Visit note: maker of deposition tools

Their chambers must be cleaned between batches with fluorine made outside the chamber. They want a remote plasma source: a single unit, bolted to the chamber, that splits NF3 into fluorine radicals and has its own generator inside. They would take 1,000 a year.

**Duty**
- At least 9 kW into the gas for the whole clean.
- Starts on argon, then takes up to 7 slm of NF3 at 2 to 8 Torr.
- Surfaces in the gas must withstand fluorine. When the plasma chamber wears out, service wants to exchange it and keep the electronics.

**What the tool fixes**
- Gas enters on top through a bolted KF40 port (six #10-32 on 62.0 mm) and leaves underneath, on the same axis, through a bolted KF50 port (eight #10-32 on 82.6 mm).
- Four 1/4-20 mounting screws from below, on 230.6 × 76.2 mm about that axis.
- Four 1/4-20 threads for lifting eyes on top, on 200.2 × 106.4 mm.
- Water at the rear: two SAE J1926-6 ports, 39.1 mm apart and 33.3 mm above the underside. It supplies 7.6 L/min at up to 30 °C and 6.9 bar.
- Mains at the rear: 200 to 208 V three-phase, 35 A at most, through a size 16B rectangular inlet with locking lever.
- Control at the front: 25-pin D-sub.

**Limits**
- Room for 550 mm length, with the inlet's lever in any position, 270 mm width, and 300 mm from underside to inlet port face.
- 25 kg at most, because it is lifted over the tool.
- Room air up to 40 °C. The case must be closed.
- Opening the case, losing water, overheating or the tool's own stop contact must cut the mains inside the unit, even if the software hangs.

**Money**
Their price leaves us about $9,000 for material and labour per unit.

**Design reasoning**

**What 9 kW and 7 slm ask for**

Seven slm of NF3 is 0.0052 mol/s. Breaking all three bonds takes about 834 kJ/mol, or 4.3 kW, so 9 kW leaves room for losses. I design for 10 kW. The mains give √3 × 208 V × 35 A = 12.6 kVA. If all of that ended in 7.6 L/min of water, the water would warm by 24 K, to 54 °C. Water can therefore carry everything, and a closed case needs only a fan to stir its air.

**A metal loop instead of a glass tube**

The simple source is a coil round a quartz tube. Take 50 mm bore, 200 mm length and 6.3 kW into the wall: that is 200 kW/m², which puts about 430 K across 3 mm of quartz, and fluorine etches quartz. I choose a closed loop of plasma that acts as the secondary of a transformer. Its walls can then be cooled metal, and ceramic is needed only where the metal loop must be broken.

The loop is a hexagon: two vertical legs of 26 mm bore, 100 mm apart, joined by branches of 25 mm bore at 30°. Every corner is 120°, so no edge points sharply into the plasma. Gas divides at the top and joins again at the bottom, which puts both ports on one axis.

Blocks and legs are 6061-T6 with 50 µm of hard anodising. Copper blocks would conduct better but add about 8 kg, which breaks the 25 kg limit.

**Four cores, four breaks**

The loop needs about 200 V at 50 A. Four ferrite rings, two on each leg, supply 50 V each. Each has four turns and a section of 418 mm², so at 400 kHz the flux is 200 / (4.44 × 400,000 × 4 × 0.000418) = 67 mT. With one such core per leg it would be 135 mT, with 100 V across each break.

Each break is an alumina ring, 38 mm outside and 3 mm thick, near the middle of a core. It stands 2 mm out of its seat and so sets the squeeze of the 2.62 mm O-ring round it, at 24%. A lip on the leg shades ring and seal from the plasma. All O-rings on the vacuum are FFKM. Four M6 tie rods on conical washers hold the stack shut with 2.5 kN each.

**Water that never borders on vacuum**

Water bores in the blocks would cool best, but a porous wall or a leaking plug would then put water into the customer's process. Instead, 3/8 inch copper tube lies in straight grooves of aluminium cold plates, which are screwed to the outside. One tube serves each side of the chamber, with six passes. This also suits the $9,000: grooves need one ball-nosed cutter, and the four plates on the blocks are one part.

One tall plate per side would be fewer pieces. But the legs are 77 mm long, and if they run 60 K hotter than the plate they grow 0.11 mm more, which would work against screws and ceramics. So each block has its own plates, the legs' collars have theirs, and the washers take up the growth.

**The generator shares the legs' cold plate**

Placed lengthwise behind the chamber, the generator would need 259 mm after the chamber's 250 mm. With 55 mm for the shut lever that makes 564 mm, over the limit before any mains part is fitted. So it stands beside the chamber. One cold plate cools the legs' collars on its inner face, and the rectifier and two half bridges on its outer face.

The rectified bus is 1.35 × 208 = 281 V. The two half bridges feed the primaries through a series choke. The power board is screwed straight onto the modules, which saves wiring.

**Starting and stopping**

An electrode behind a sapphire window gets 5 kV pulses, and a photodiode behind a second window confirms light. The contactor's coil is fed through a chain of plain contacts: the tool's contact, a cover switch, a flow switch that opens under 5 L/min, an 85 °C thermostat on the power cold plate and a 120 °C one on a leg. Any of them drops the generator's mains without the processor.

**Switchgear above the water joints**

Fuses, filter and contactor sit on a rear bulkhead, above the manifold and the tube union. The tray has two drain holes. The main fuses are 45 A; filter and contactor are rated 50 A. The front bulkhead carries fan, choke and cover switch. Both bulkheads are screwed to the ends of the two large cold plates, so the chamber carries the generator and its mains gear. The case carries the controller, display, mains inlet and manifold.

**Making 1,000 a year**

- Blocks, legs, end plates and cold plates are milled. Both blocks share one shape; the upper one gets two window ports more. The inlet plate's slanted gas jets need five axes.
- The case is 2 mm 5052 sheet, laser cut, bent and powder coated. This needs no tools of our own.
- Water tubes are bent with one radius, 15 mm.
- Modules, filter, contactor, fuses, 24 V supply, fan, display, connectors and fittings are bought.

**Order of assembly**

The lower block gets its end plate. Rings, seals, cores and legs are stacked on it, then the upper block with its plate and windows, then the tie rods. The cold plates, with their tubes bonded in, come next, and the collar bolts through them square the legs. Only then are the rod nuts tightened and the block plates screwed on. Manifold, front bulkhead, modules, power board, rear bulkhead and tray follow. Front cap, rear panel and cover close the case.

**Check against the brief**

- 9 kW: designed for 10 kW; to be tested.
- 7 slm at 2 to 8 Torr, argon start: to be tested. The eight 3 mm jets have 57 mm² in all. At 8 Torr and 20 °C the gas would need about 210 m/s there, just over its speed of sound, so the inlet always stays at a higher pressure than the chamber.
- Fluorine: gas meets anodised aluminium, alumina, sapphire and FFKM, and bare aluminium at the sealing faces of the two ports. The life of coating and bare faces is to be tested.
- Exchange of the chamber: provided for; to be tried on the first unit. The primaries end in screw terminals and nothing is unsoldered, but the photodiode's cable must be cut out of its ties.
- Ports, mounting, threads for the eyes, inlet and D-sub: met, drawn on 62.0, 82.6, 230.6 × 76.2 and 200.2 × 106.4 mm as given, the water ports 39.1 mm apart and 33.3 mm up. These carry tube adapters, which must come out if the buyer's hoses have SAE-6 ends.
- Length: met, 467 mm with the lever open and 493 mm shut, of 550. Width: met, 241 mm of 270. Inlet face: met, 268 mm up, of 300.
- Mass: 21.3 kg budgeted. I estimate nearly 23 kg with all wiring, over the budget and only 8% under 25, so not shown: wiring and board parts must be added up, and the first unit weighed.
- Mains: 10 kW in the gas is 82% of the 12.1 kVA available at 200 V, and 9 kW is 74%. Efficiency times power factor must exceed that; both are to be worked out before release, then tested.
- Water: 6.9 bar puts 3 MPa into the tube wall (0.69 × 7.7 / 1.8); joints to be pressure tested. The flow switch leaves 2.6 L/min of margin. Through both tubes in series the water runs at 2.7 m/s, above the usual 2.4 m/s for copper: wear and pressure drop must be calculated, or a wider tube drawn.
- Air at 40 °C, closed case: to be tested. I expect about 60 °C inside.
- Stop without software: partly missed. The contact chain cuts the generator's mains, but inlet, fuses, filter and 24 V supply lie ahead of the contactor and stay live. The switch senses the cover, not the end caps. The unit must be locked out before service. Before release, the case must be changed so that no panel opens until the mains plug is pulled. The model still lacks this change: its panels can be opened with the plug in. After the other stops the parts ahead of the contactor stay live in the closed case, because the 24 V supply feeds the controller: the buyer must say before release whether that is allowed.
- $9,000: not costed; parts and hours at 1,000 a year must be priced before release. Served by tube in grooves, the repeated plates, the shared block shape and the bent case.

**Weak spots that stay open**

The legs are cooled only at their collars, so the leg seals may reach about 115 °C, by estimate. The cover may reach about 60 °C over the inlet plate. Both temperatures still need a heat calculation at 10 kW with water at 30 °C. Edges where the slanted bores meet are blended by hand. The 26 harnesses and leads cost much handwork per unit. The four interlock plugs are alike: swapping them misnames a fault, though the unit still stops.

design.py (build123d, millimetres) builds the pieces and their assembly, and ends with product, the parts list, where each made piece names the folder of its shop programs. Its other words: bodies: what moves as one, the first standing still; joins: how the copies of a body hold; joints: a tree, each at 0 in the pose drawn; holds_by: the pair that keeps a setting, or hand, or load; flexible: thin and springy; stops: copies that meet at the end of a range; order: each copy with the way it comes from, and how far; show: about six seconds of the product at work; in_place: wound, tied or threaded where it sits; yearly: how many are made in a year; spec: the ratings, loads, sizes and flows of such a product; harnesses: wires and cables with their ends, holds and runs, cut to length. Part 1 of 3:

FILE: design.py
"""Remote plasma source: a water-cooled toroidal NF3 plasma chamber and its 400 kHz generator in one case."""
from collections import namedtuple
from math import asin, cos, radians, sin, tan

from build123d import *


Thread = namedtuple("Thread", "d pitch core clear")
M3, M4, M5, M6 = Thread(3, 0.5, 2.5, 3.4), Thread(4, 0.7, 3.3, 4.5), Thread(5, 0.8, 4.2, 5.5), Thread(6, 1, 5, 6.6)
UNC_4 = Thread(2.84, 0.635, 2.25, 3.3)  # #4-40
UNF_10 = Thread(4.83, 0.794, 4.05, 5.3)  # #10-32
UNC_QUARTER = Thread(6.35, 1.27, 5.1, 7.5)  # 1/4-20
SAE_6 = Thread(14.29, 1.411, 12.9, 15)  # 9/16-18
M10_FINE = Thread(10, 1, 9, 11)
X, Y, Z = Vector(1, 0, 0), Vector(0, 1, 0), Vector(0, 0, 1)
UP, DOWN = (Align.CENTER, Align.CENTER, Align.MIN), (Align.CENTER, Align.CENTER, Align.MAX)
SIDES = (-1, 1)


def facing(point, way, along=None):
    """A place whose z axis points along way."""
    return Plane(point, along or (Y if abs(way.X) > 0.99 else X), way).location


def grid(dx, dy):
    return [(i * dx / 2, j * dy / 2) for i in SIDES for j in SIDES]


def circle(d, count, start=0):
    return [tuple((X * d / 2).rotate(Axis.Z, start + 360 * k / count))[:2] for k in range(count)]


def on(points, z, way=Z):
    return [facing((x, y, z), way) for x, y in points]


# Case. The origin lies on the gas axis, in the tray's underside.
LENGTH, WIDTH, HEIGHT = 438, 241, 267
FRONT = -235.5
REAR, HALF, MID = FRONT + LENGTH, WIDTH / 2, HEIGHT / 2
FRONT_CAP, REAR_CAP, SEAM, STRIP = 58, 37, 0.5, 17
FRONT_SEAM, REAR_SEAM = FRONT + FRONT_CAP, REAR - REAR_CAP
COVER_X, COVER_L = (FRONT_SEAM + REAR_SEAM) / 2, REAR_SEAM - FRONT_SEAM - 2 * SEAM
T, BEND_R, CORNER_GAP = 2, 2, 0.2  # sheet and its inside radius
OUTER_R = BEND_R + T
BRUSHED_EDGE = 0.3  # on cover and tray, which are too large to tumble
LAST_HIT, FACET = 75, 5.7  # corners of cover and hoops
SLOPE, SLOPE_RUN, NOSE_R = 30, 50.5, 25
BROW = HEIGHT - SLOPE_RUN * tan(radians(SLOPE))
END_FLANGE, RAIL_Z = 20, (5, 33)
HOOP_Z, HOOP_LIP, HOOP_TOP_LAP, HOOP_LAP = (35, 245), 20, 5, 16
LOW_ROW, HIGH_ROWS, END_ROW, END_PITCH, INSET = 24, (126, 227.5), 11, 103, 10
FRONT_SCREW_X, REAR_SCREW_X, TOP_PITCH = FRONT + 36.5, REAR - 19, 112
SINK_D, SINK_HOLE = 6.3, 3.7
CLINCH = {M3: (4.2, 6.3, 1.5), M4: (5.4, 7.9, 2)}  # shank, body, height
EYE_PITCH, TOP_ROWS = 200.2, 106.4
EYE_HOLES, TOP_HOLES = grid(EYE_PITCH, TOP_ROWS), grid(TOP_PITCH, TOP_ROWS)
MOUNT_HOLES, MOUNT_DEPTH = grid(230.6, 76.2), 12.7
FLOOR_HOLES, DRAINS, DRAIN_D = grid(224, 30), [(132, 0), (150, 68)], 5
EARTH_POINTS = {"inlet": (168, -15, -90), "pin": (148, -15, -90), "plate": (85, -103, 90), "filter": (105, -103, 90),
                "rear": (125, -103, 0), "front": (-145, -103, 180), "cover": (80, 103, 200)}  # a stud for each lead, and its lug's heading
EARTH_HOLES = [point[:2] for point in EARTH_POINTS.values()]
SEAL_SIZE = (35, 19.5)

# Controls on the front, as (y, z)
DISPLAY_Z, DISPLAY_WINDOW = 166, (70, 38)
PAN_Z, PAN_SIZE, PAN_DEPTH = 101.5, (99, 56), 12
DSUB_AT, DSUB_PITCH, DSUB_CUT, USB_AT, USB_SIZE = (18, 114), 47, (42.5, 11.4), (-25, 113), (14, 13)
JACK_HOLES, JACK_H = [(DSUB_AT[0] + s * DSUB_PITCH / 2, DSUB_AT[1]) for s in SIDES], 3.8  # the posts end level with the shell
PCB, CONTROL_Z, CONTROL_SIZE, CONTROL_POST = 1.6, 85, (200, 100), 24
CONTROL_HOLES, DISPLAY_HOLES, DISPLAY_POST = grid(160, 88), grid(90, 48), 8
HEADERS = {"supply": (66, -26), "contactor": (66, -12), "igniter": (66, 2), "light": (66, 14),
           "fan": (-95, 30), "power": (-95, -24), "display": (0, 44), "drive": (-95, 6),
           "cover": (94, 24), "flow": (94, 10), "plate": (94, -4), "chamber": (94, -18)}
JST_PITCH, CHAIN_LINKS = {"PH": 2, "XH": 2.5, "VH": 3.96}, ("cover", "flow", "plate", "chamber")
HEADER_TYPES = {"supply": ("VH", 2), "contactor": ("VH", 3), "igniter": ("XH", 3), "drive": ("XH", 4), "power": ("XH", 5),
                "light": ("PH", 4), "fan": ("PH", 3), "display": ("PH", 5),
                **dict.fromkeys(CHAIN_LINKS, ("XH", 2))}  # series and ways: only the interlock's plain contacts share a plug

# Services on the rear
PORT_Z, RETURN_Y, PORT_PITCH, PORT_HOLE = 33.3, HALF - 32.8, 39.1, 22
SUPPLY_Y, MANIFOLD_Y = RETURN_Y - PORT_PITCH, RETURN_Y - PORT_PITCH / 2
MANIFOLD_W, MANIFOLD_H, MANIFOLD_T, BOSS_D, BOSS_H, BOSS_PROUD, PORT_DEPTH = 68, 46, 28, 21, 9.5, 0.5, 12.7
MANIFOLD_L = MANIFOLD_T + BOSS_H
MANIFOLD_X = REAR + BOSS_PROUD - MANIFOLD_L
PORTS = [(s * PORT_PITCH / 2, 0) for s in SIDES]
MANIFOLD_FEET = [facing((x, T - PORT_Z, MANIFOLD_T / 2), -Y) for x in (-26, 0, 26)]
FLOW_PORT, FLOW_TAP = facing((PORT_PITCH / 2, T - PORT_Z + MANIFOLD_H, MANIFOLD_L / 2), Y), 13  # in the return
FITTING_AF, FITTING_HEX, FITTING_L, FITTING_STUD, FITTING_BORE, FITTING_STOP = 17.5, 5.5, 19.5, 10, 7.1, 9.5
SEAT_D, SEAT_ANGLE = 15.7, 12  # O-ring seat of SAE J1926-6
SEAT_DEPTH = (SEAT_D - SAE_6.d) / 2 / tan(radians(SEAT_ANGLE))
PLUG_Y, PLUG_Z, PLUG_CUT, PLUG_HOLES = 53.1 - HALF, 83.3, (35, 84), grid(32, 103)  # size 16B
PLUG_WINDOW, PLUG_REACH = (50, 119), 29
PLUG_PLATE, INSERT_BODY, GASKET_FREE, TANG_Z, TANG_W = (76, 124), (33, 66), 1.8, 8.5, 4
GASKET_T, FLANGE_TOP, HOUSING_TOP, LIP_TOP, PLUG_TOP, HOUSING_L = 1.5, 5.5, 17, 22, T + PLUG_REACH, 92.4
PIN_FLOOR, INSERT_BACK, PINS, INSERT_SCREWS = 11, 14, [(6.5, 14.2), (-6.5, 4.7), (6.5, -4.7), (-6.5, -14.2)], grid(27, 77.5)
PIVOT_Z, PEG_D, ARM_T, ARM_PLAY, LEVER_SWING, GRIP_X = 11, 4, 1.5, 0.2, 60, -30
HOOD_W = 44  # room for the cable hood
EARTH_CLAMP = (0, -29)  # of the insert's earth contact, which makes first
ARMS = [Pos(0, s * (HOUSING_L / 2 + ARM_PLAY + ARM_T / 2)) for s in SIDES]

# Gas faces: bolted KF40 inlet and KF50 outlet (ISO 2861)
KF_DEPTH, KF_GAP = 2.5, 3.9
INLET_BOSS, INLET_RISE, INLET_RECESS, INLET_HOLES, INLET_DEPTH = 82, 3, 41.2, circle(62, 6), 8.1
OUTLET_BOSS, OUTLET_BORE, OUTLET_RECESS, OUTLET_HOLES, OUTLET_DEPTH = 96, 50, 52.2, circle(82.6, 8, 22.5), 10.7
OUTLET_SINK, DUST_PLUG_D, DUST_PLUG_T = 1, 50.3, 0.8  # the sealing face and its plug lie clear of the bench
CAP_D, CAP_T, CAP_SPIGOT, CAP_HOLES = 76, 6, 41, INLET_HOLES[1::2]

# Plasma chamber
PLATE_T, PLATE_R, INLET_PLATE, OUTLET_PLATE = 18, 6, (220, 124), (250, 100)
INLET_T, COVER_SPACER = PLATE_T - T, (INLET_PLATE[0], 16)  # an air gap keeps the cover cool
BLOCK_L, BLOCK_W, BLOCK_H, BLOCK_R, NECK_H = 180, 72, 52, 3, 21
NECK_TOP = BLOCK_H + NECK_H
LEG_X, LEG_BORE, BRANCH_BORE, BRANCH_ANGLE, LEG_BORE_DEPTH = 50, 26, 25, 30, 35 + NECK_H
LEGS = [(s * LEG_X, 0) for s in SIDES]
ELBOW_Z, BRANCH_L = LEG_X * tan(radians(BRANCH_ANGLE)), LEG_X / cos(radians(BRANCH_ANGLE))
BRANCHES = [Vector(x, 0, ELBOW_Z).normalized() for x, _ in LEGS]
THROAT_D, THROAT_DEPTH, DOME_DEPTH, PLENUM_D, PLENUM_FLOOR = 54, 12, 7, 38, 11
JET_D, JET_L, SPOT_D, SPOT_DEPTH = 3, 7.5, 5, 3.2
JETS = [Rot(Z=a) * Pos(12, 0, PLENUM_FLOOR) * Rot(X=30) * Pos(Z=SPOT_DEPTH / 2) for a in range(0, 360, 45)]
CORD, GLAND, GROOVE_W, THROAT_SEAL, WINDOW_SEAL = 2.62, 2, 3.5, 62, 14
RING_OD, RING_T, SEAT_PLAY, LIP_D, LIP_H, ARC_GAP = 38, 3, 0.2, 29, 4, 1
RING_ID, LIP_RECESS, LIP_RECESS_DEPTH = LIP_D + SEAT_PLAY, LIP_D + 2 * ARC_GAP, LIP_H - GLAND + ARC_GAP
BLOCK_Z = T + PLATE_T
LEG_HALF = MID - BLOCK_Z - NECK_TOP - GLAND
LEG_D, COLLAR_L, COLLAR_H, COLLAR_PITCH, LEAD_IN = 52, 80, 43, 64, 0.4
CORE_OD, CORE_ID, CORE_H, PRIMARY_BUILD, PRIMARY_ARC = 90, 62, 30, 3.5, 50
CORE_Z = (MID - BLOCK_Z - BLOCK_H + COLLAR_H / 2) / 2
CUSHION_T, CUSHION_W, CUSHION_SLEEVE, BARRIER_T, BARRIER_ARC = 5.3, BLOCK_W - 2, 4, 1.2, 60
CORE_PAD, CORE_PAD_T = 30, 4
BLOCK_HOLES, BLOCK_TAP, HEAD_BORE, PLATE_SINK = grid(100, 54), 13, 10, 8
ROD_HOLES, ROD_L, NUT_BORE, NUT_SINK = grid(192, 58), 255, 20, 11
WINDOW_D, WINDOW_T, SIGHT_D = 24, 3, 10
CLAMP_SIZE, CLAMP_T, CLAMP_R, CLAMP_BORE, CLAMP_HOLES = (46, 28), 8, 4, 4.5, [(-18, 0), (18, 0)]
BUTTON_D, BUTTON_H, ELECTRODE_L, RELIEF_W, RELIEF_D, DIODE_PIN = 12, 4, 18, 2, 3, 7
TAP_DEPTH, SMALL_TAP_DEPTH, EDGE_BREAK = 11, 7.5, 0.5

# Cooling. A cold plate's x is the product's, its z points away from the chamber.
COLD_X, COLD_H, COLD_T, WEB_T, RIB, BLOCK_PLATE_T, COLD_SINK = (-145, 114), 116, 20, 8, (BLOCK_L, 46), 14, 5.5
TUBE_D, TUBE_WALL, TUBE_R, TUBE_NUT_AF = 9.525, 0.9, 15, 19  # 3/8 inch, inside the case and out
CHANNEL_D, TUBE_SINK = 9.6, 5.1
OUTER_PASS = MID - PORT_Z
BLOCK_PASS, COLLAR_PASS = OUTER_PASS - 2 * TUBE_R, TUBE_R
RISER_X, JUMPER_X, HAIRPIN_X, CROSS_X, UNION_STOP = -136, -123, 107, 112, 3
SERPENTINE = [(RISER_X, -OUTER_PASS), (RISER_X, OUTER_PASS), (HAIRPIN_X, OUTER_PASS), (HAIRPIN_X, BLOCK_PASS), (JUMPER_X, BLOCK_PASS),
              (JUMPER_X, COLLAR_PASS), (HAIRPIN_X, COLLAR_PASS), (HAIRPIN_X, -COLLAR_PASS), (JUMPER_X, -COLLAR_PASS), (JUMPER_X, -BLOCK_PASS)]
FLANK_X, FLANK_Z = (-69, -23, 23, 69), PORT_Z + TUBE_R - BLOCK_Z
COLD_HOLES, BOLT_TAP = [(x + s * COLLAR_PITCH / 2, 0) for x, _ in LEGS for s in SIDES], 15
EDGE_PITCH, LEAD_D, SLEEVE_END = 80, 16.25, 3
LEAD_HOLES, BULKHEAD_HOLES = [(0, s * CORE_Z) for s in SIDES], grid(BLOCK_W + 2 * COLD_T - WEB_T, EDGE_PITCH)
EDGE_HOLES = [facing((x, s * EDGE_PITCH / 2, COLD_T - WEB_T / 2), X * end) for x, end in zip(COLD_X, SIDES) for s in SIDES]

# Generator
BUS_VOLTS, RF_VOLTS, RF_AMPS, RF_HZ, PRIMARY_TURNS, CHOKE_TURNS = 280, 200, 50, 400_000, 4, 6
MODULE_L, MODULE_H, MODULE_BASE, MODULE_PITCH, POLE_PITCH = 94, 30, 3, 80, 23
BRIDGE_X, BRIDGE_W, RECTIFIER_X, RECTIFIER_W = (-70, -30), 34, 70, 54
BRIDGE_POLES = [(0, k * POLE_PITCH) for k in (-1, 0, 1)]  # output, minus, plus
GATE_PINS, GATE_HOLE = [(x, 42) for x in (-14, -9, 9, 14)], 1.3
DC_POLES, AC_POLES = [(-14, y) for _, y in BRIDGE_POLES[1:]], [(14, y) for _, y in BRIDGE_POLES]
MODULE_HOLES = [(x, s * MODULE_PITCH / 2) for x in (*BRIDGE_X, RECTIFIER_X) for s in SIDES]
BOARD_POLES = [(x, y) for x in BRIDGE_X for _, y in BRIDGE_POLES] + [(RECTIFIER_X + x, y) for x, y in DC_POLES]
POWER_X, POWER_SIZE, POWER_T, KEY_HOLES, KEY_D = -32, (196, 156), 2, MODULE_HOLES[:4], 6
POWER_HOLES = [(x, s * 53) for x in (-124, 50) for s in SIDES]
RETURN_X, FEED_X, PRIMARY_Y = -1, 22, 68  # screw terminals of the primaries
CHOKE_PADS, SENSOR_PADS, BAR_HOLE = [(-92, -47), (FEED_X, -56)], [(-33, -55), (-17, -55)], 4.4
POWER_HEADERS = {"power": (-115, -69), "drive": (-115, 69)}
Unit = namedtuple("Unit", "l w h poles x y turn sprung", defaults=[False])
FUSES, FILTER, CONTACTOR = Unit(84, 54, 40, 3, 0, -8, 0), Unit(112, 60, 56, 3, 50, 74, 0, True), Unit(76, 60, 66, 3, -55, 74, 0, True)
AUX_FUSES, SUPPLY, IGNITER = Unit(64, 36, 34, 2, 85, -18, 90), Unit(110, 52, 34, 2, LEG_X, 0, 90), Unit(56, 40, 26, 2, -117, 0, 180)
TERMINAL_PITCH, TERMINAL_L, MOUTH_D, MOUTH_DEPTH, TWIN_CLAMPS = 16, 16, 5.5, 12, (4, 12)
COIL_BLOCK, COIL_PITCH, FILTER_EARTH = (16, 8, 24), 7, (-59, -36)
COIL = facing((COIL_BLOCK[0] / 2, (CONTACTOR.w + COIL_BLOCK[1]) / 2, 16), X, Z)
CUT_OUT_X, THERMOSTAT_EARS, THERMOSTAT_TABS = -118, [(-12, 0), (12, 0)], [(-6, 0), (6, 0)]
INTERLOCK_Y, INTERLOCK_T, INTERLOCK_HOLES, INTERLOCK_TABS = 113, 10.3, [(-11.1, 5.15), (11.1, -5.15)], [(22, 3, 5), (22, -3, 5)]
PLUNGER, PLUNGER_D = facing((4, 0, INTERLOCK_T / 2), Y), 5
REAR_BULKHEAD, FRONT_BULKHEAD = ((-102, -50), (116, 125)), ((-60, -88), (60, 125))
FAN_Y, FAN_S, FAN_T, FAN_BORE, FAN_HUB, FAN_HOLES = 30, 80, 25, 76.4, 35, grid(71.5, 71.5)
CHOKE_Y, CHOKE_OD, CHOKE_ID, CHOKE_H, CHOKE_BUILD, DISC_D = -53, 57, 35, 25, 5, 60
CHOKE_SPACER_D, CHOKE_SQUEEZE = 24, 0.3
CHOKE_STACK = CHOKE_H + 2 * (CHOKE_BUILD + T - CHOKE_SQUEEZE)
CHOKE_ENDS = [Rot(Z=-8 * s) * facing((CHOKE_OD / 2 + CHOKE_BUILD, 0, 0), X) for s in SIDES]

# Wiring hardware. A tie mount is its screw's x and y and the wire's heading, on the face that carries it.
Lug = namedtuple("Lug", "palm t l d hole")
LUGS = {"Lug": Lug(9.5, 1.7, 18, 5.5, 5.3), "Mains lug": Lug(11, 2, 20.5, 6.8, 5.3), "Igniter lug": Lug(8, 0.8, 17, 4.3, 4.3)}
MOUNT_W, MOUNT_REACH, MOUNT_H, MOUNT_FLOOR, GROMMET_OD, GROMMET_HOLE, GROMMET_BORE = 9.5, 10, 6, 1.5, 16, 12, 8
CLIP_D, CLIP_W, CLIP_T, CLIP_REACH, CLIP_HOLES = 4.5, 9, 1, 10.5, [(-78, -53), (-22, -53)]
TIE_HOLES, TIE_TAP = [(x, 0) for x in (-82, 0, 82)], 8.5  # in all four block cold plates, which so stay alike
POWER_TIES = {"choke": (-135, -30, 180), "cut-out": (-123, 30, 90)}
AUX_TIES = {"drop": (-18, -36, 90), "loop": (-72, 38, 0), "spark": (-82, -36, -90)}
FRONT_TIES = {"fan": (68, 40, 180), "over right": (45, 100, 180), "over left": (-36, 100, 180), "chamber": (-62, 50, -90), "trunk": (-74, 62, 90)}
FRONT_BACK_TIES = {"cover": (-56, INTERLOCK_Y - MOUNT_REACH, 180), "drive": (90, 24, -90)}
REAR_TIES = {"inlet": (-78, -62, -90), "earth upper": (-60, 18, 0), "earth lower": (-90, -40, -90), "tap": (62, 26, 0), "coil": (5, 110, 0)}
FRONT_WINGS, REAR_WING = [((50, 15), (100, 80)), ((-92, 38), (-50, 125))], ((-102, -72), (-58, -40))
FRONT_GROMMETS = [(72, 66), (-28, -20), (-78, INTERLOCK_Y)]  # plate thermostat, chamber thermostat, cover switch
REAR_GROMMETS = [(-BLOCK_W / 2 - COLD_T - MODULE_H - LUGS["Mains lug"].d / 2, y) for _, y in AC_POLES] + [(72, 114)]  # rectifier, coil
TAB_GRIP = Pos(Z=-4)  # from a tab's tip to the middle of its receptacle
FAN_LEAD, DISPLAY_HEADER = facing((FAN_S / 2, 0, 2), X), facing((0, -20, -PCB - 6), -Z, -X)


def unit_place(unit):
    return Pos(unit.x, unit.y) * Rot(Z=unit.turn)


def unit_feet(unit):
    return [(s * (unit.l / 2 - 10), s * (unit.w / 2 + 6)) for s in SIDES]


def unit_deck(unit):
    return 0.6 * unit.h + 6


def unit_terminals(unit, end):
    """The mouths at one end: screw clamps open outward; spring clamps, two to a pole, open upward."""
    row = [TERMINAL_PITCH * (k - (unit.poles - 1) / 2) for k in range(unit.poles)]
    if unit.sprung:
        return on([(end * (unit.l / 2 - inset), y) for inset in TWIN_CLAMPS for y in row], unit_deck(unit))
    return on([(end * unit.l / 2, y) for y in row], unit_deck(unit) - 10, X * end)


def tie_holes(*ties):
    return [(x, y) for group in ties for x, y, _ in group.values()]


def unit_holes(*units):
    return [tuple((unit_place(unit) * Pos(*foot)).position)[:2] for unit in units for foot in unit_feet(unit)]


MAINS_HOLES, AUX_HOLES = unit_holes(FUSES, FILTER, CONTACTOR, AUX_FUSES), unit_holes(SUPPLY, IGNITER)
FRONT_NUTS = {M4: [(x, FAN_Y + y) for x, y in FAN_HOLES] + [(0, CHOKE_Y)] + tie_holes(FRONT_TIES), M3: [(-x, INTERLOCK_Y + y) for x, y in INTERLOCK_HOLES]}
PLATE_EARTH = (105, -50)
POWER_TAPS = {M5: [*MODULE_HOLES, PLATE_EARTH], M4: POWER_HOLES + CLIP_HOLES + tie_holes(POWER_TIES), M3: [(CUT_OUT_X, x) for x, _ in THERMOSTAT_EARS]}
AUX_TAPS, REAR_NUTS = {M4: AUX_HOLES + tie_holes(AUX_TIES)}, {M4: MAINS_HOLES + tie_holes(REAR_TIES)}

# Countersunk screws of the case, on its outside
CHEEK_SCREWS = [facing((FRONT_SCREW_X, s * HALF, LOW_ROW), Y * s) for s in SIDES]
FRONT_SCREWS = [facing((FRONT, k * END_PITCH, END_ROW), -X) for k in (-1, 0, 1)]
REAR_SCREWS = [facing((REAR, k * END_PITCH, END_ROW), X) for k in (-1, 0, 1)]
REAR_SIDE_SCREWS = [facing((REAR_SCREW_X, s * HALF, LOW_ROW), Y * s) for s in SIDES]
HOOPS = [Pos(FRONT_SEAM, 0), Pos(REAR_SEAM, 0) * Rot(Z=180)]
HOOP_SCREWS = [facing((INSET, s * HALF, z), Y * s) for s in SIDES for z in HIGH_ROWS] + on([(INSET, s * TOP_ROWS / 2) for s in SIDES], HEIGHT)
RAIL_X = (FRONT_SCREW_X, FRONT_SEAM + INSET, COVER_X, REAR_SEAM - INSET, REAR_SCREW_X)
COVER_SCREWS = ([hoop * p for hoop in HOOPS for p in HOOP_SCREWS] + on(TOP_HOLES, HEIGHT)
                + [facing((x, s * HALF, LOW_ROW), Y * s) for s in SIDES for x in RAIL_X[1:-1]])
MANIFOLD = facing((MANIFOLD_X, MANIFOLD_Y, PORT_Z), X)
FLOOR_SCREWS = on(FLOOR_HOLES, 0, -Z) + [MANIFOLD * foot * Pos(Z=T) for foot in MANIFOLD_FEET]


# Features
def bore(places, d, depth):
    with Locations(*places):
        Cylinder(d / 2, depth, align=DOWN, mode=Mode.SUBTRACT)


def boss(places, d, height):
    with Locations(*places):
        Cylinder(d / 2, height, align=UP)


def drilled_depth(thread, depth):
    return depth + 3 * thread.pitch


def tap(places, thread, depth, through=None):
    bore(places, thread.core, through or drilled_depth(thread, depth))
    bore(places, thread.d, depth)


def countersink(places):
    with Locations(*places):
        Cone(SINK_HOLE / 2, SINK_D / 2, (SINK_D - SINK_HOLE) / 2, align=DOWN, mode=Mode.SUBTRACT)
    bore(places, SINK_HOLE, T)


def slab(size, radius, low, high):
    with BuildPart() as part:
        with BuildSketch(Plane.XY.offset(low)):
            RectangleRounded(*size, radius)
        extrude(amount=high - low)
    return part.part


def hexagon(flats, low, high):
    with BuildPart() as part:
        with BuildSketch(Plane.XY.offset(low)):
            RegularPolygon(flats / 2, 6, major_radius=False)
        extrude(amount=high - low)
    return part.part


def ring(outer, inner, height):
    with BuildPart() as part:
        Cylinder(outer / 2, height, align=UP)
        Hole(inner / 2)
    return part.part


def seal_groove(place, inner):
    add(place * Pos(Z=-GLAND) * ring(inner + 2 * GROOVE_W, inner, GLAND), mode=Mode.SUBTRACT)


def cut_out(place, size, radius):
    add(place * slab(size, radius, -T, 0), mode=Mode.SUBTRACT)


def brush(cut_faces):
    """Breaks the edges of a cut on both sides of the sheet."""
    chamfer([edge for face in cut_faces for edge in face.edges() if abs(edge.length - T) > 0.01], BRUSHED_EDGE)


def flange(corner, out, up, length, height, longer=0):
    """A bend and its wall, from the middle of the outer corner; the wall may run on past the bend."""
    plane = Plane(corner, out, out.cross(up))
    with BuildPart() as part:
        with BuildSketch(plane), Locations((-OUTER_R, OUTER_R)):
            Circle(OUTER_R)
            Circle(BEND_R, mode=Mode.SUBTRACT)
            Rectangle(OUTER_R, OUTER_R, align=(Align.MIN, Align.MAX), mode=Mode.INTERSECT)
        extrude(amount=length / 2, both=True)
        with BuildSketch(plane), Locations((-T, OUTER_R)):
            Rectangle(T, height - OUTER_R, align=Align.MIN)
        extrude(amount=length / 2 + longer, both=True)
    return part.part


def deep_channel(width, height, length):
    """An upturned U whose corners are bent in two hits, so that the first leg clears the brake's ram."""
    with BuildPart() as channel:
        with BuildSketch(Plane.YZ) as section:
            half = [(width / 2, -height), (width / 2, -FACET * sin(radians(LAST_HIT))), (width / 2 - FACET * cos(radians(LAST_HIT)), 0)]
            Polygon(*half, *[(-y, z) for y, z in reversed(half)], align=None)
            fillet(section.vertices().sort_by(Axis.Y)[2:], OUTER_R)
        extrude(amount=length / 2, both=True)
        offset(amount=-T, openings=[*channel.faces().filter_by(Axis.X), channel.faces().sort_by(Axis.Z)[0]], kind=Kind.INTERSECTION)
    return channel.part


# Case
def make_tray(brushed=True):
    with BuildPart() as tray:
        with Locations(((FRONT + REAR) / 2, 0)):
            Box(LENGTH - 2 * (T + OUTER_R), WIDTH - 2 * OUTER_R, T, align=UP)
        for s, x in zip(SIDES, (FRONT + T, REAR - T)):
            add(flange((COVER_X, s * HALF, 0), Y * s, Z, COVER_L, STRIP - SEAM))
            add(flange((x, 0, 0), X * s, Z, WIDTH - 2 * OUTER_R, END_FLANGE))
        bore([(0, 0, T)], OUTLET_BOSS + 1, T)
        if brushed:  # the edges inside the end caps are drawn square
            brush(tray.faces().filter_by_position(Axis.X, FRONT_SEAM, REAR_SEAM).filter_by(lambda face: face.area < T * LENGTH))
        bore(FRONT_SCREWS + REAR_SCREWS, CLINCH[M3][0], 2 * T)
        bore(on(MOUNT_HOLES, T), UNC_QUARTER.clear, T)
        bore(on(EARTH_HOLES, T), M5.d, T)
        bore(on(DRAINS, T), DRAIN_D, T)
        countersink(FLOOR_SCREWS)
    return tray.part


def make_side_rail():
    with BuildPart() as rail:
        add(Pos((FRONT + REAR) / 2, sum(RAIL_Z) / 2) * slab((LENGTH - 2 * INSET, RAIL_Z[1] - RAIL_Z[0]), T, 0, T))
        bore([(x, LOW_ROW, T) for x in RAIL_X], CLINCH[M3][0], T)
    return rail.part


def make_cover(brushed=True):
    with BuildPart() as cover:
        add(Pos(COVER_X, 0, HEIGHT) * deep_channel(WIDTH, HEIGHT - STRIP, COVER_L))
        bore([(0, 0, HEIGHT)], INLET_BOSS + 1.5, T)
        bore(on(EYE_HOLES, HEIGHT), UNC_QUARTER.clear, T)
        if brushed:
            holes = cover.faces().filter_by(GeomType.CYLINDER).filter_by_position(Axis.Y, -TOP_ROWS, TOP_ROWS)
            brush([*cover.faces().filter_by(Axis.X), *cover.faces().group_by(Axis.Z)[0], *holes])
        countersink(COVER_SCREWS)
    return cover.part


def make_hoop():
    """The step under each end of the cover; x = 0 is the seam."""
    with BuildPart() as hoop:
        add(Pos((HOOP_LIP - HOOP_TOP_LAP) / 2, 0, HEIGHT - T) * deep_channel(WIDTH - 2 * T, HEIGHT - T - HOOP_Z[0], HOOP_LIP + HOOP_TOP_LAP))
        with Locations(*[(-HOOP_LAP / 2, s * (HALF - 1.5 * T), HOOP_Z[0]) for s in SIDES]):
            Box(HOOP_LAP, T, HOOP_Z[1] - HOOP_Z[0], align=UP)
        bore(HOOP_SCREWS, CLINCH[M3][0], 2 * T)
    return hoop.part


def nose_profile(inset=0):
    """The front cap's side view, or the same inside its skin."""
    brow = (FRONT + inset, BROW - inset * tan(radians(45 - SLOPE / 2)))
    knee = (FRONT + SLOPE_RUN + inset * tan(radians(SLOPE / 2)), HEIGHT - inset)
    with BuildSketch() as profile:
        Polygon((FRONT + inset, 0), (FRONT_SEAM, 0), (FRONT_SEAM, HEIGHT - inset), knee, brow, align=None)
        fillet(profile.vertices().sort_by_distance(brow)[0], NOSE_R - inset)
        fillet(profile.vertices().sort_by_distance(knee)[0], OUTER_R - inset)
    return profile.sketch


def make_front_skin():
    with BuildPart() as skin:
        with BuildSketch(Plane.XZ):
            add(nose_profile())
            add(nose_profile(T), mode=Mode.SUBTRACT)
        extrude(amount=HALF - T, both=True)
        cut_out(facing((FRONT, 0, DISPLAY_Z), -X), DISPLAY_WINDOW, 3)
        cut_out(facing((FRONT, 0, PAN_Z), -X), PAN_SIZE, 1)
        countersink(FRONT_SCREWS)
    return skin.part


def make_cheek(side):
    with BuildPart() as cheek:
        with BuildSketch(Plane.XZ.offset(-side * (HALF - T / 2))):
            add(nose_profile())
        extrude(amount=T / 2, both=True)
        countersink([CHEEK_SCREWS[side > 0]])
    return cheek.part


def make_connector_pan():
    wide, high = (size + 2 * T for size in PAN_SIZE)
    with BuildPart() as pan:
        Box(wide - 2 * OUTER_R, high - 2 * OUTER_R, T, align=DOWN)
        for s in SIDES:
            add(flange((0, s * high / 2, 0), Y * s, -Z, wide - 2 * OUTER_R, PAN_DEPTH, OUTER_R))
            add(flange((s * wide / 2, 0, 0), X * s, -Z, high - 2 * OUTER_R, PAN_DEPTH, BEND_R - CORNER_GAP))
        for size in (DSUB_CUT, (DSUB_PITCH + 4, UNC_4.clear)):  # IEC 60807-3 size 25, mounted from behind
            cut_out(Pos(DSUB_AT[0], DSUB_AT[1] - PAN_Z), size, 1.5)
        cut_out(Pos(USB_AT[0], USB_AT[1] - PAN_Z), [size + 1.5 for size in USB_SIZE], 1)
    return pan.part


def make_rear_panel():
    flat = HEIGHT - OUTER_R
    with BuildPart() as panel:
        with Locations((REAR - T / 2, 0)):
            Box(T, WIDTH - 2 * OUTER_R, flat, align=UP)
        add(flange((REAR, 0, HEIGHT), Z, -X, WIDTH - 2 * OUTER_R, REAR_CAP, BEND_R - CORNER_GAP))
        for s in SIDES:  # a bend relief stays open in each top corner
            add(flange((REAR, s * HALF, flat / 2), Y * s, -X, flat, REAR_CAP))
            with Locations(((REAR_SEAM + REAR - OUTER_R) / 2, s * (HALF - T / 2), flat)):
                Box(REAR_CAP - OUTER_R, T, OUTER_R, align=UP)
        cut_out(PLUG * Pos(Z=T), PLUG_WINDOW, 8)
        bore([facing((REAR, y, PORT_Z), X) for y in (SUPPLY_Y, RETURN_Y)], PORT_HOLE, T)
        countersink(REAR_SCREWS + REAR_SIDE_SCREWS)
    return panel.part


def make_connector_plate():
    """Behind the rear panel's window, so that the connector's flange lies sunk."""
    with BuildPart() as plate:
        add(slab(PLUG_PLATE, 4, -T, 0))
        cut_out(Pos(), PLUG_CUT, 2)
        bore(PLUG_HOLES, CLINCH[M4][0], T)
    return plate.part


def make_bulkhead(areas, holes):
    with BuildPart() as bulkhead:
        with BuildSketch() as outline:
            for (x0, y0), (x1, y1) in areas:
                with Locations((x0, y0)):
                    Rectangle(x1 - x0, y1 - y0, align=Align.MIN)
            fillet(outline.vertices(), 4)
        extrude(amount=-T)
        for d, points in holes.items():
            bore(points, d, T)
        countersink(BULKHEAD_HOLES)
    return bulkhead.part


def make_front_bulkhead():
    """Its wings carry the leads of fan, gate drive and interlocks."""
    return make_bulkhead([FRONT_BULKHEAD, *FRONT_WINGS], {CLINCH[M4][0]: FRONT_NUTS[M4] + tie_holes(FRONT_BACK_TIES), CLINCH[M3][0]: FRONT_NUTS[M3],
                                                          FAN_BORE: [(0, FAN_Y)], GROMMET_HOLE: FRONT_GROMMETS})


def make_rear_bulkhead():
    return make_bulkhead([REAR_BULKHEAD, REAR_WING], {CLINCH[M4][0]: REAR_NUTS[M4], GROMMET_HOLE: REAR_GROMMETS})


def make_cover_spacer():
    """Holds the cover off the inlet plate, under a row of screws and lifting eyes."""
    with BuildPart() as strip:
        add(slab(COVER_SPACER, PLATE_R, 0, T))
        for pitch, thread in ((EYE_PITCH, UNC_QUARTER), (TOP_PITCH, M4)):
            bore([(s * pitch / 2, 0, T) for s in SIDES], thread.clear, T)
    return strip.part


# Plasma chamber
def make_outlet_plate():
    """z = 0 lies on the block, the KF50 face is on top."""
    face = BLOCK_Z - OUTLET_SINK
    with BuildPart() as plate:
        add(slab(OUTLET_PLATE, PLATE_R, 0, PLATE_T))
        boss([(0, 0, PLATE_T)], OUTLET_BOSS, face - PLATE_T)
        bore([(0, 0, face)], OUTLET_BORE, face)
        seal_groove(Rot(X=180), THROAT_SEAL)
        bore([(0, 0, face)], OUTLET_RECESS, KF_DEPTH)
        tap(on(OUTLET_HOLES, face), UNF_10, OUTLET_DEPTH)
        tap(on(MOUNT_HOLES, PLATE_T), UNC_QUARTER, MOUNT_DEPTH, PLATE_T)
        tap(on(ROD_HOLES, PLATE_T), M6, PLATE_T)
        tap(on(FLOOR_HOLES, PLATE_T), M3, SMALL_TAP_DEPTH)
        bore(on(BLOCK_HOLES, PLATE_T), M5.clear, PLATE_T)
        bore(on(BLOCK_HOLES, PLATE_T), HEAD_BORE, PLATE_SINK)
    return plate.part


def make_inlet_plate():
    """z = 0 lies on the block; under the KF40 face a plenum swirls the gas through slanted jets."""
    face = PLATE_T + INLET_RISE
    with BuildPart() as plate:
        add(slab(INLET_PLATE, PLATE_R, 0, INLET_T))
        boss([(0, 0, INLET_T)], INLET_BOSS, face - INLET_T)
        seal_groove(Rot(X=180), THROAT_SEAL)
        bore([(0, 0, face)], INLET_RECESS, KF_DEPTH)
        chamfer(plate.edges().group_by(Axis.Z)[-1], LEAD_IN)
        bore([(0, 0, face)], PLENUM_D, face - PLENUM_FLOOR)
        bore([(0, 0, DOME_DEPTH)], THROAT_D, DOME_DEPTH)
        bore(JETS, SPOT_D, SPOT_DEPTH)  # spot faces, square to the jets
        bore(JETS, JET_D, JET_L)
        tap(on(INLET_HOLES, face), UNF_10, INLET_DEPTH)
        tap(on(EYE_HOLES, INLET_T), UNC_QUARTER, INLET_T)  # free below for the inch-long shanks of ASME B18.15
        tap(on(TOP_HOLES, INLET_T), M3, SMALL_TAP_DEPTH)
        bore(on(ROD_HOLES, PLATE_T), M6.clear, PLATE_T)
        bore(on(ROD_HOLES, PLATE_T), NUT_BORE, NUT_SINK)
        bore(on(BLOCK_HOLES, PLATE_T), M5.clear, PLATE_T)
        bore(on(BLOCK_HOLES, PLATE_T), HEAD_BORE, PLATE_SINK)
    return plate.part


FLANK_HOLES = [facing((x, s * BLOCK_W / 2, FLANK_Z), Y * s) for s in SIDES for x in FLANK_X]
COLLAR_HOLES = [facing((x, y, 0), Y * y / abs(y)) for x, y in grid(COLLAR_PITCH, BLOCK_W)]
COLLAR_END = facing((-COLLAR_L / 2, 0, 0), -X, Z)
SIGHTS = [facing((s * BLOCK_L / 2, 0, ELBOW_Z), X * s) for s in SIDES]


def make_lower_block():
    """Two branches rise from the throat at z = 0 to the legs: a third of the hexagonal loop."""
    with BuildPart() as block:
        add(slab((BLOCK_L, BLOCK_W), BLOCK_R, 0, BLOCK_H))
        boss(on(LEGS, BLOCK_H), LEG_D, NECK_H)
        bore([(0, 0, THROAT_DEPTH)], THROAT_D, THROAT_DEPTH)
        bore(on(LEGS, NECK_TOP), LEG_BORE, LEG_BORE_DEPTH)
        bore(on(LEGS, NECK_TOP), LIP_RECESS, LIP_RECESS_DEPTH)
        bore(on(LEGS, NECK_TOP), RING_OD + SEAT_PLAY, RING_T - GLAND)
        chamfer(block.edges().group_by(Axis.Z)[-1], LEAD_IN)
        for way in BRANCHES:  # where bores meet, the edges are blended by hand before coating
            bore([facing((0, 0, 0), -way, Y)], BRANCH_BORE, BRANCH_L)
        tap(on(BLOCK_HOLES, 0, -Z) + FLANK_HOLES, M5, BLOCK_TAP)
    return block.part


def make_upper_block():
    """The same, with a window port at each end: igniter and light sensor."""
    with BuildPart() as block:
        add(make_lower_block())
        bore(SIGHTS, SIGHT_D, BLOCK_L / 2 - LEG_X)
        bore(SIGHTS, WINDOW_D + SEAT_PLAY, WINDOW_T)
        for sight in SIGHTS:
            seal_groove(sight * Pos(Z=-WINDOW_T), WINDOW_SEAL)
            tap(sight * on(CLAMP_HOLES, 0), M4, TAP_DEPTH)
    return block.part


def make_leg():
    """Earthed and cooled at its collar; each short stub ends at an insulating break, inside a core."""
    with BuildPart() as leg:
        add(slab((COLLAR_L, BLOCK_W), BLOCK_R, -COLLAR_H / 2, COLLAR_H / 2))
        Cylinder(LEG_D / 2, 2 * LEG_HALF)
        Cylinder(LIP_D / 2, 2 * (LEG_HALF + LIP_H))  # the lips shade rings and seals from the plasma
        Hole(LEG_BORE / 2)
        rims = leg.edges().group_by(Axis.Z)
        chamfer(rims[0] + rims[-1], LEAD_IN)
        bore(COLLAR_HOLES, M5.clear, BLOCK_W / 2)
        tap(COLLAR_END * on(THERMOSTAT_EARS, 0), M3, SMALL_TAP_DEPTH)
    return leg.part


def make_dielectric_ring():
    return ring(RING_OD, RING_ID, RING_T)


def make_core(outer=CORE_OD, inner=CORE_ID, height=CORE_H, build=0, arc=360):
    """A ring core with rounded edges; with build, the outside of a winding on it."""
    with BuildPart() as core:
        with BuildSketch(Plane.XZ.rotated((0, 0, -arc / 2))), Locations(((outer + inner) / 4, 0)):
            RectangleRounded((outer - inner) / 2 + 2 * build, height + 2 * build, 1.5 + build)
        revolve(axis=Axis.Z, revolution_arc=arc)
    return core.part


def make_primary():
    with BuildPart() as primary:
        add(make_core(build=PRIMARY_BUILD, arc=PRIMARY_ARC))
        add(make_core(), mode=Mode.SUBTRACT)
    return primary.part


def make_core_cushion():
    """Centres a core and spreads its heat; where it is thin, it insulates the primary from the chamber."""
    with BuildPart() as cushion:
        boss([(0, 0, -CUSHION_T)], CORE_OD, CUSHION_T)
        Box(CORE_OD + 2, CUSHION_W, CUSHION_T, align=DOWN, mode=Mode.INTERSECT)
        boss([(0, 0, 0)], CORE_ID, CUSHION_SLEEVE)
        with BuildSketch(Plane.XZ.rotated((0, 0, -BARRIER_ARC / 2))), Locations((0, (LEG_D - CORE_ID) / 2 + BARRIER_T)):
            Rectangle(CORE_OD, CORE_H, align=Align.MIN)
        revolve(axis=Axis.Z, revolution_arc=BARRIER_ARC, mode=Mode.SUBTRACT)
        boss([(0, 0, -CUSHION_T)], LEG_D + 2 * BARRIER_T, CUSHION_T + CORE_H / 2)
        Hole(LEG_D / 2)
    return cushion.part


def make_window():
    with BuildPart() as window:
        Cylinder(WINDOW_D / 2, WINDOW_T, align=UP)
    return window.part


def make_window_clamp():
    with BuildPart() as clamp:
        add(slab(CLAMP_SIZE, CLAMP_R, 0, CLAMP_T))
        bore([(0, 0, BUTTON_H)], BUTTON_D + SEAT_PLAY, BUTTON_H)
        bore(on([(0, 0), *CLAMP_HOLES], CLAMP_T), CLAMP_BORE, CLAMP_T)
    return clamp.part

def make_electrode():
    with BuildPart() as electrode:
        Cylinder(BUTTON_D / 2, BUTTON_H, align=UP)
        Cylinder(M4.d / 2, ELECTRODE_L, align=UP)
        chamfer(electrode.edges().sort_by(Axis.Z)[-1], EDGE_BREAK)
        add(Pos(Z=BUTTON_H) * ring(BUTTON_D, RELIEF_D, RELIEF_W), mode=Mode.SUBTRACT)
    return electrode.part


def make_shipping_cap():
    """Its spigot bottoms in the KF40 recess and so sets the O-ring's squeeze."""
    with BuildPart() as cap:
        boss([(0, 0, KF_GAP)], CAP_D, CAP_T)
        boss([(0, 0, -KF_DEPTH)], CAP_SPIGOT, KF_DEPTH + KF_GAP)
        rims = cap.edges().sort_by(Axis.Z)
        chamfer([rims[0], rims[-1]], EDGE_BREAK)
        bore(on(CAP_HOLES, KF_GAP + CAP_T), UNF_10.clear, CAP_T)
    return cap.part


def make_dust_plug():
    with BuildPart() as plug:
        Cylinder(35, DUST_PLUG_T, align=DOWN)
        Cylinder(DUST_PLUG_D / 2, 10, align=UP)
        bore([(0, 0, 10 - DUST_PLUG_T)], DUST_PLUG_D - 2 * DUST_PLUG_T, 10)
    return plug.part


# Cooling. Each section of the chamber has a plate of its own on either side, so that the stack is free to grow
def tube_grooves():
    with BuildSketch(Plane.YZ, mode=Mode.PRIVATE) as section, GridLocations(2 * TUBE_R, 0, 2, 1):
        SlotCenterToCenter(2 * TUBE_SINK, CHANNEL_D, rotation=90)
    extrude(section.sketch, BLOCK_L / 2, both=True, mode=Mode.SUBTRACT)


def make_block_cold_plate():
    """Its long edge at -y lies on the end plate and cools that too."""
    holes = [(x, 0, BLOCK_PLATE_T) for x in FLANK_X]
    with BuildPart() as plate:
        with Locations((0, BLOCK_H / 2 - FLANK_Z)):
            Box(BLOCK_L, BLOCK_H, BLOCK_PLATE_T, align=UP)
        tube_grooves()
        bore(holes, M5.clear, BLOCK_PLATE_T)
        bore(holes, HEAD_BORE, COLD_SINK)
        tap(on(TIE_HOLES, BLOCK_PLATE_T), M4, TIE_TAP)
    return plate.part


def make_cold_plate(taps):
    """The rib cools both collars; the web cools the cores inside and the electric units outside."""
    with BuildPart() as plate:
        with Locations((sum(COLD_X) / 2, 0, COLD_T)):
            Box(COLD_X[1] - COLD_X[0], COLD_H, WEB_T, align=DOWN)
        Box(*RIB, COLD_T - WEB_T, align=UP)
        tube_grooves()
        tap(EDGE_HOLES, M3, SMALL_TAP_DEPTH)
        for thread, points in taps.items():
            tap(on(points, COLD_T), thread, WEB_T, WEB_T)
    return plate.part


def make_power_cold_plate():
    with BuildPart() as plate:
        add(make_cold_plate(POWER_TAPS))
        tap(on(COLD_HOLES, 0, -Z), M5, BOLT_TAP)
        bore(on(LEAD_HOLES, COLD_T), LEAD_D, WEB_T)
    return plate.part


def make_aux_cold_plate():
    with BuildPart() as plate:
        add(make_cold_plate(AUX_TAPS))
        bore(on(COLD_HOLES, COLD_T), M5.clear, COLD_T)
        bore(on(COLD_HOLES, COLD_T), HEAD_BORE, COLD_SINK)
    return plate.part


def tube_corners(side):
    """From the manifold through the three plates on that side to the union; every bend lies free, outside them."""
    y, port = side * (BLOCK_W / 2 + TUBE_SINK), MANIFOLD_Y + side * PORT_PITCH / 2
    jog = CROSS_X if side < 0 else HAIRPIN_X
    return ([(MANIFOLD_X - FITTING_STOP, port, PORT_Z), (jog, port, PORT_Z), (jog, y, PORT_Z)]
            + [(x, y, MID + z) for x, z in SERPENTINE] + [(CROSS_X, v, MID - BLOCK_PASS) for v in (y, side * UNION_STOP)])


def make_water_tube(side):
    corners = tube_corners(side)
    path = [edge for edge in FilletPolyline(*corners, radius=TUBE_R).edges() if edge.length > 0.01]  # a hairpin has no straight
    with BuildPart() as tube:
        with BuildSketch(Plane(corners[0], Z, X)):
            Circle(TUBE_D / 2)
            Circle(TUBE_D / 2 - TUBE_WALL, mode=Mode.SUBTRACT)
        sweep(path=path)
    return tube.part


def make_manifold():
    """Two passages, each with an SAE J1926-6 port at both ends."""
    with BuildPart() as manifold:
        add(Pos(0, T - PORT_Z + MANIFOLD_H / 2) * slab((MANIFOLD_W, MANIFOLD_H), BLOCK_R, 0, MANIFOLD_T))
        boss(on(PORTS, MANIFOLD_T), BOSS_D, BOSS_H)
        mouths = on(PORTS, MANIFOLD_L) + on(PORTS, 0, -Z)
        tap(mouths, SAE_6, PORT_DEPTH, MANIFOLD_L / 2)
        with Locations(*mouths):
            Cone(SAE_6.d / 2, SEAT_D / 2, SEAT_DEPTH, align=DOWN, mode=Mode.SUBTRACT)
        tap(MANIFOLD_FEET, M3, SMALL_TAP_DEPTH)
        tap([FLOW_PORT], M10_FINE, FLOW_TAP)
    return manifold.part


# Generator
def make_choke_core():
    return make_core(CHOKE_OD, CHOKE_ID, CHOKE_H)


def make_choke_winding():
    with BuildPart() as winding:
        add(make_core(CHOKE_OD, CHOKE_ID, CHOKE_H, CHOKE_BUILD))
        add(make_choke_core(), mode=Mode.SUBTRACT)
        bore(CHOKE_ENDS, CHOKE_BUILD, 2 * CHOKE_BUILD)  # first and last turn lead off here
    return winding.part


def make_choke_disc():
    return ring(DISC_D, M4.clear, T)


def make_choke_pad():
    return ring(DISC_D, CHOKE_ID, T)


def make_choke_spacer():
    """Centres the choke and sets the pads' squeeze."""
    return ring(CHOKE_SPACER_D, M5.clear, CHOKE_STACK)


def make_power_board():
    with BuildPart() as board:
        add(Pos(POWER_X, 0) * slab(POWER_SIZE, 3, 0, POWER_T))
        bore(on(POWER_HOLES, POWER_T), 4.3, POWER_T)
        bore(on(BOARD_POLES, POWER_T), M5.clear, POWER_T)
        bore([(bridge + x, y, POWER_T) for bridge in BRIDGE_X for x, y in GATE_PINS], GATE_HOLE, POWER_T)
        bore(on(KEY_HOLES, POWER_T), KEY_D, POWER_T)  # the half bridges are tightened once the board has lined them up
        bore(on(CHOKE_PADS + SENSOR_PADS, POWER_T), BAR_HOLE, POWER_T)
    return board.part


def make_control_board():
    with BuildPart() as board:
        add(slab(CONTROL_SIZE, 3, 0, PCB))
        bore(on(CONTROL_HOLES, PCB), 3.7, PCB)
        bore([(USB_AT[0] + s * 6, USB_AT[1] - CONTROL_Z, PCB) for s in SIDES], 2.3, PCB)  # USB shell
    return board.part


# Bought units. Fuse holders, filter, contactor, supply, igniter and switches have the outlines of their kind, not of one make
def make_power_module(width, poles, pins=()):
    deck = MODULE_H - 4
    with BuildPart() as module:
        add(slab((width, MODULE_L), 2, 0, deck))
        with Locations(*[(0, s * MODULE_L / 2, MODULE_BASE) for s in SIDES]):
            Box(13, 28, deck, align=UP, mode=Mode.SUBTRACT)
        bore([(0, s * MODULE_PITCH / 2, MODULE_BASE) for s in SIDES], M5.clear, MODULE_BASE)
        boss(on(poles, deck), 12, MODULE_H - deck)
        bore(on(poles, MODULE_H), M5.d, 10)
        if pins:
            boss(on(pins, deck), 1, 7.5)
    return module.part


def make_unit(unit, ends=SIDES):
    """A chassis-mounted unit with a row of finger-safe terminals at each of these ends."""
    with BuildPart() as part:
        add(slab((unit.l, unit.w), 1, 0, T))
        with Locations(*unit_feet(unit)):
            Box(14, 12, T, align=UP)
        add(slab((unit.l - 2 * TERMINAL_L, unit.w), 2, T, unit.h))
        add(slab((unit.l, TERMINAL_PITCH * unit.poles + 2), 1, T, unit_deck(unit)))
        mouths = [mouth for end in ends for mouth in unit_terminals(unit, end)]
        bore(mouths, MOUTH_D, MOUTH_DEPTH)
        if not unit.sprung:
            bore(on([tuple((mouth * Pos(Z=-TERMINAL_L / 2)).position)[:2] for mouth in mouths], unit_deck(unit)), 7, 4)  # screw wells
        bore(on(unit_feet(unit), T), M4.clear, T)
    return part.part


def make_line_filter():
    with BuildPart() as line_filter:
        add(make_unit(FILTER))
        with Locations(FILTER_EARTH):
            Box(14, 12, T, align=UP)
            Cylinder(M5.d / 2, STUD_L, align=UP)
    return line_filter.part


def make_contactor():
    with BuildPart() as contactor:
        add(make_unit(CONTACTOR))
        with Locations((0, COIL.position.Y)):
            Box(*COIL_BLOCK, align=UP)
        bore([COIL * Pos(s * COIL_PITCH / 2, 0) for s in SIDES], 3, 8)
    return contactor.part


def make_thermostat():
    with BuildPart() as thermostat:
        add(slab((32, 9), 4, 0, 0.7))
        Cylinder(8.5, 2, align=UP)
        Cylinder(7.5, 11, align=UP)
        with Locations(*on(THERMOSTAT_TABS, 11)):
            Box(0.8, 6.3, 9, align=UP)
        bore(on(THERMOSTAT_EARS, 1), M3.clear, 1)
    return thermostat.part


def make_flow_switch():
    with BuildPart() as switch:
        add(hexagon(14, 0, 6))
        Cylinder(6.5, 30, align=UP)
        Cylinder(M10_FINE.d / 2, 7, align=DOWN)
        Box(5, 0.6, 13, align=DOWN)  # paddle
    return switch.part


def make_cover_switch():
    with BuildPart() as switch:
        add(slab((27.8, 15.9), 1, 0, INTERLOCK_T))
        with Locations(*INTERLOCK_TABS):
            Box(9, 0.5, 4.8, align=(Align.MAX, Align.CENTER, Align.CENTER))
        bore(on(INTERLOCK_HOLES, INTERLOCK_T), 3.1, INTERLOCK_T)
        bore([PLUNGER * Pos(Z=8)], PLUNGER_D, 8)
    return switch.part


def make_switch_plunger():
    """As the cover holds it down."""
    return PLUNGER * Cylinder(PLUNGER_D / 2, MID - T - INTERLOCK_Y, align=UP)


def make_photodiode():
    with BuildPart() as diode:
        Cylinder(BUTTON_D / 2, BUTTON_H, align=UP)
        boss(on(circle(2.6, 3), BUTTON_H), 0.8, DIODE_PIN)  # anode, cathode, case
    return diode.part


def make_fan_frame():
    with BuildPart() as frame:
        add(slab((FAN_S, FAN_S), 3.5, 0, FAN_T))
        Hole(FAN_BORE / 2)
        Cylinder(FAN_HUB / 2, 3, align=UP)
        Box(FAN_S, 4, 3, align=UP)
        Box(4, FAN_S, 3, align=UP)
        bore(on(FAN_HOLES, FAN_T), 4.3, FAN_T)
    return frame.part


def make_fan_rotor():
    with BuildPart() as rotor:
        boss([(0, 0, 3.4)], FAN_HUB, FAN_T - 4)
        with PolarLocations(25, 7), Locations((0, 0, 14)):
            Box(22, 20, 1.2, rotation=(45, 0, 0))
    return rotor.part


def make_display():
    with BuildPart() as display:
        add(slab((97, 56), 1, -PCB, 0))
        add(slab((82, 50), 1, 0, DISPLAY_POST - 0.4))
        add(slab((72, 40), 1, 3, DISPLAY_POST), mode=Mode.SUBTRACT)
        bore(DISPLAY_HOLES, M3.clear, PCB)
        with Locations(DISPLAY_HEADER):  # JST PH, 5 ways
            Box(13, 5.7, 6, align=DOWN)
            Box(12, 4.7, 4.6, align=DOWN, mode=Mode.SUBTRACT)
    return display.part


def make_display_screen():
    return slab((72, 40), 1, 3, DISPLAY_POST - 0.4)


def make_dsub():
    """The flange lies on z = 0, behind the pan."""
    with BuildPart() as socket:
        add(slab((53, 12.5), 1, PAN_DEPTH - CONTROL_POST, 0))
        with BuildSketch() as shell:
            Trapezoid(39, 8, 80, rotation=180)
            fillet(shell.vertices(), 2)
        extrude(amount=6)
        bore([(2.77 * (k - (count - 1) / 2), y, 6) for count, y in ((13, 1.42), (12, -1.42)) for k in range(count)], 1.2, 5)
        bore([(s * DSUB_PITCH / 2, 0) for s in SIDES], UNC_4.d, 6)
    return socket.part


def make_usb_socket():
    with BuildPart() as socket:
        add(slab(USB_SIZE, 1, PAN_DEPTH - CONTROL_POST, 4))
        add(slab((8.5, 7.8), 1.5, -4, 4), mode=Mode.SUBTRACT)
        add(slab((5.6, 3.2), 0.5, -4, 3.5))
    return socket.part


def plug_frame(size, low, high, opening=PLUG_CUT):
    with BuildPart() as frame:
        add(slab(size, 6, low, high))
        add(slab(opening, 2, low, high), mode=Mode.SUBTRACT)
    return frame.part


def make_plug_gasket():
    with BuildPart() as gasket:
        add(plug_frame((48, 117), 0, GASKET_FREE))
        bore(on(PLUG_HOLES, GASKET_FREE), M4.clear, GASKET_FREE)
    return gasket.part


def make_plug_housing():
    with BuildPart() as housing:
        add(plug_frame((44, 113), GASKET_T, FLANGE_TOP, INSERT_BODY))
        add(plug_frame((43, HOUSING_L), FLANGE_TOP, HOUSING_TOP))
        bore(on(PLUG_HOLES, FLANGE_TOP), M4.clear, FLANGE_TOP)
        bore(on(INSERT_SCREWS, FLANGE_TOP), M3.d, FLANGE_TOP)
        for s in SIDES:
            peg = facing((0, s * HOUSING_L / 2, PIVOT_Z), Y * s)
            boss([peg], PEG_D, ARM_T + 2 * ARM_PLAY)
            boss([peg * Pos(Z=ARM_T + 2 * ARM_PLAY)], 2 * PEG_D, 2)
    return housing.part


def make_plug_seal():
    with BuildPart() as seal:
        add(plug_frame((46, HOUSING_L), HOUSING_TOP, LIP_TOP))
        fillet(seal.faces().sort_by(Axis.Z)[-1].outer_wire().edges(), 2)
    return seal.part
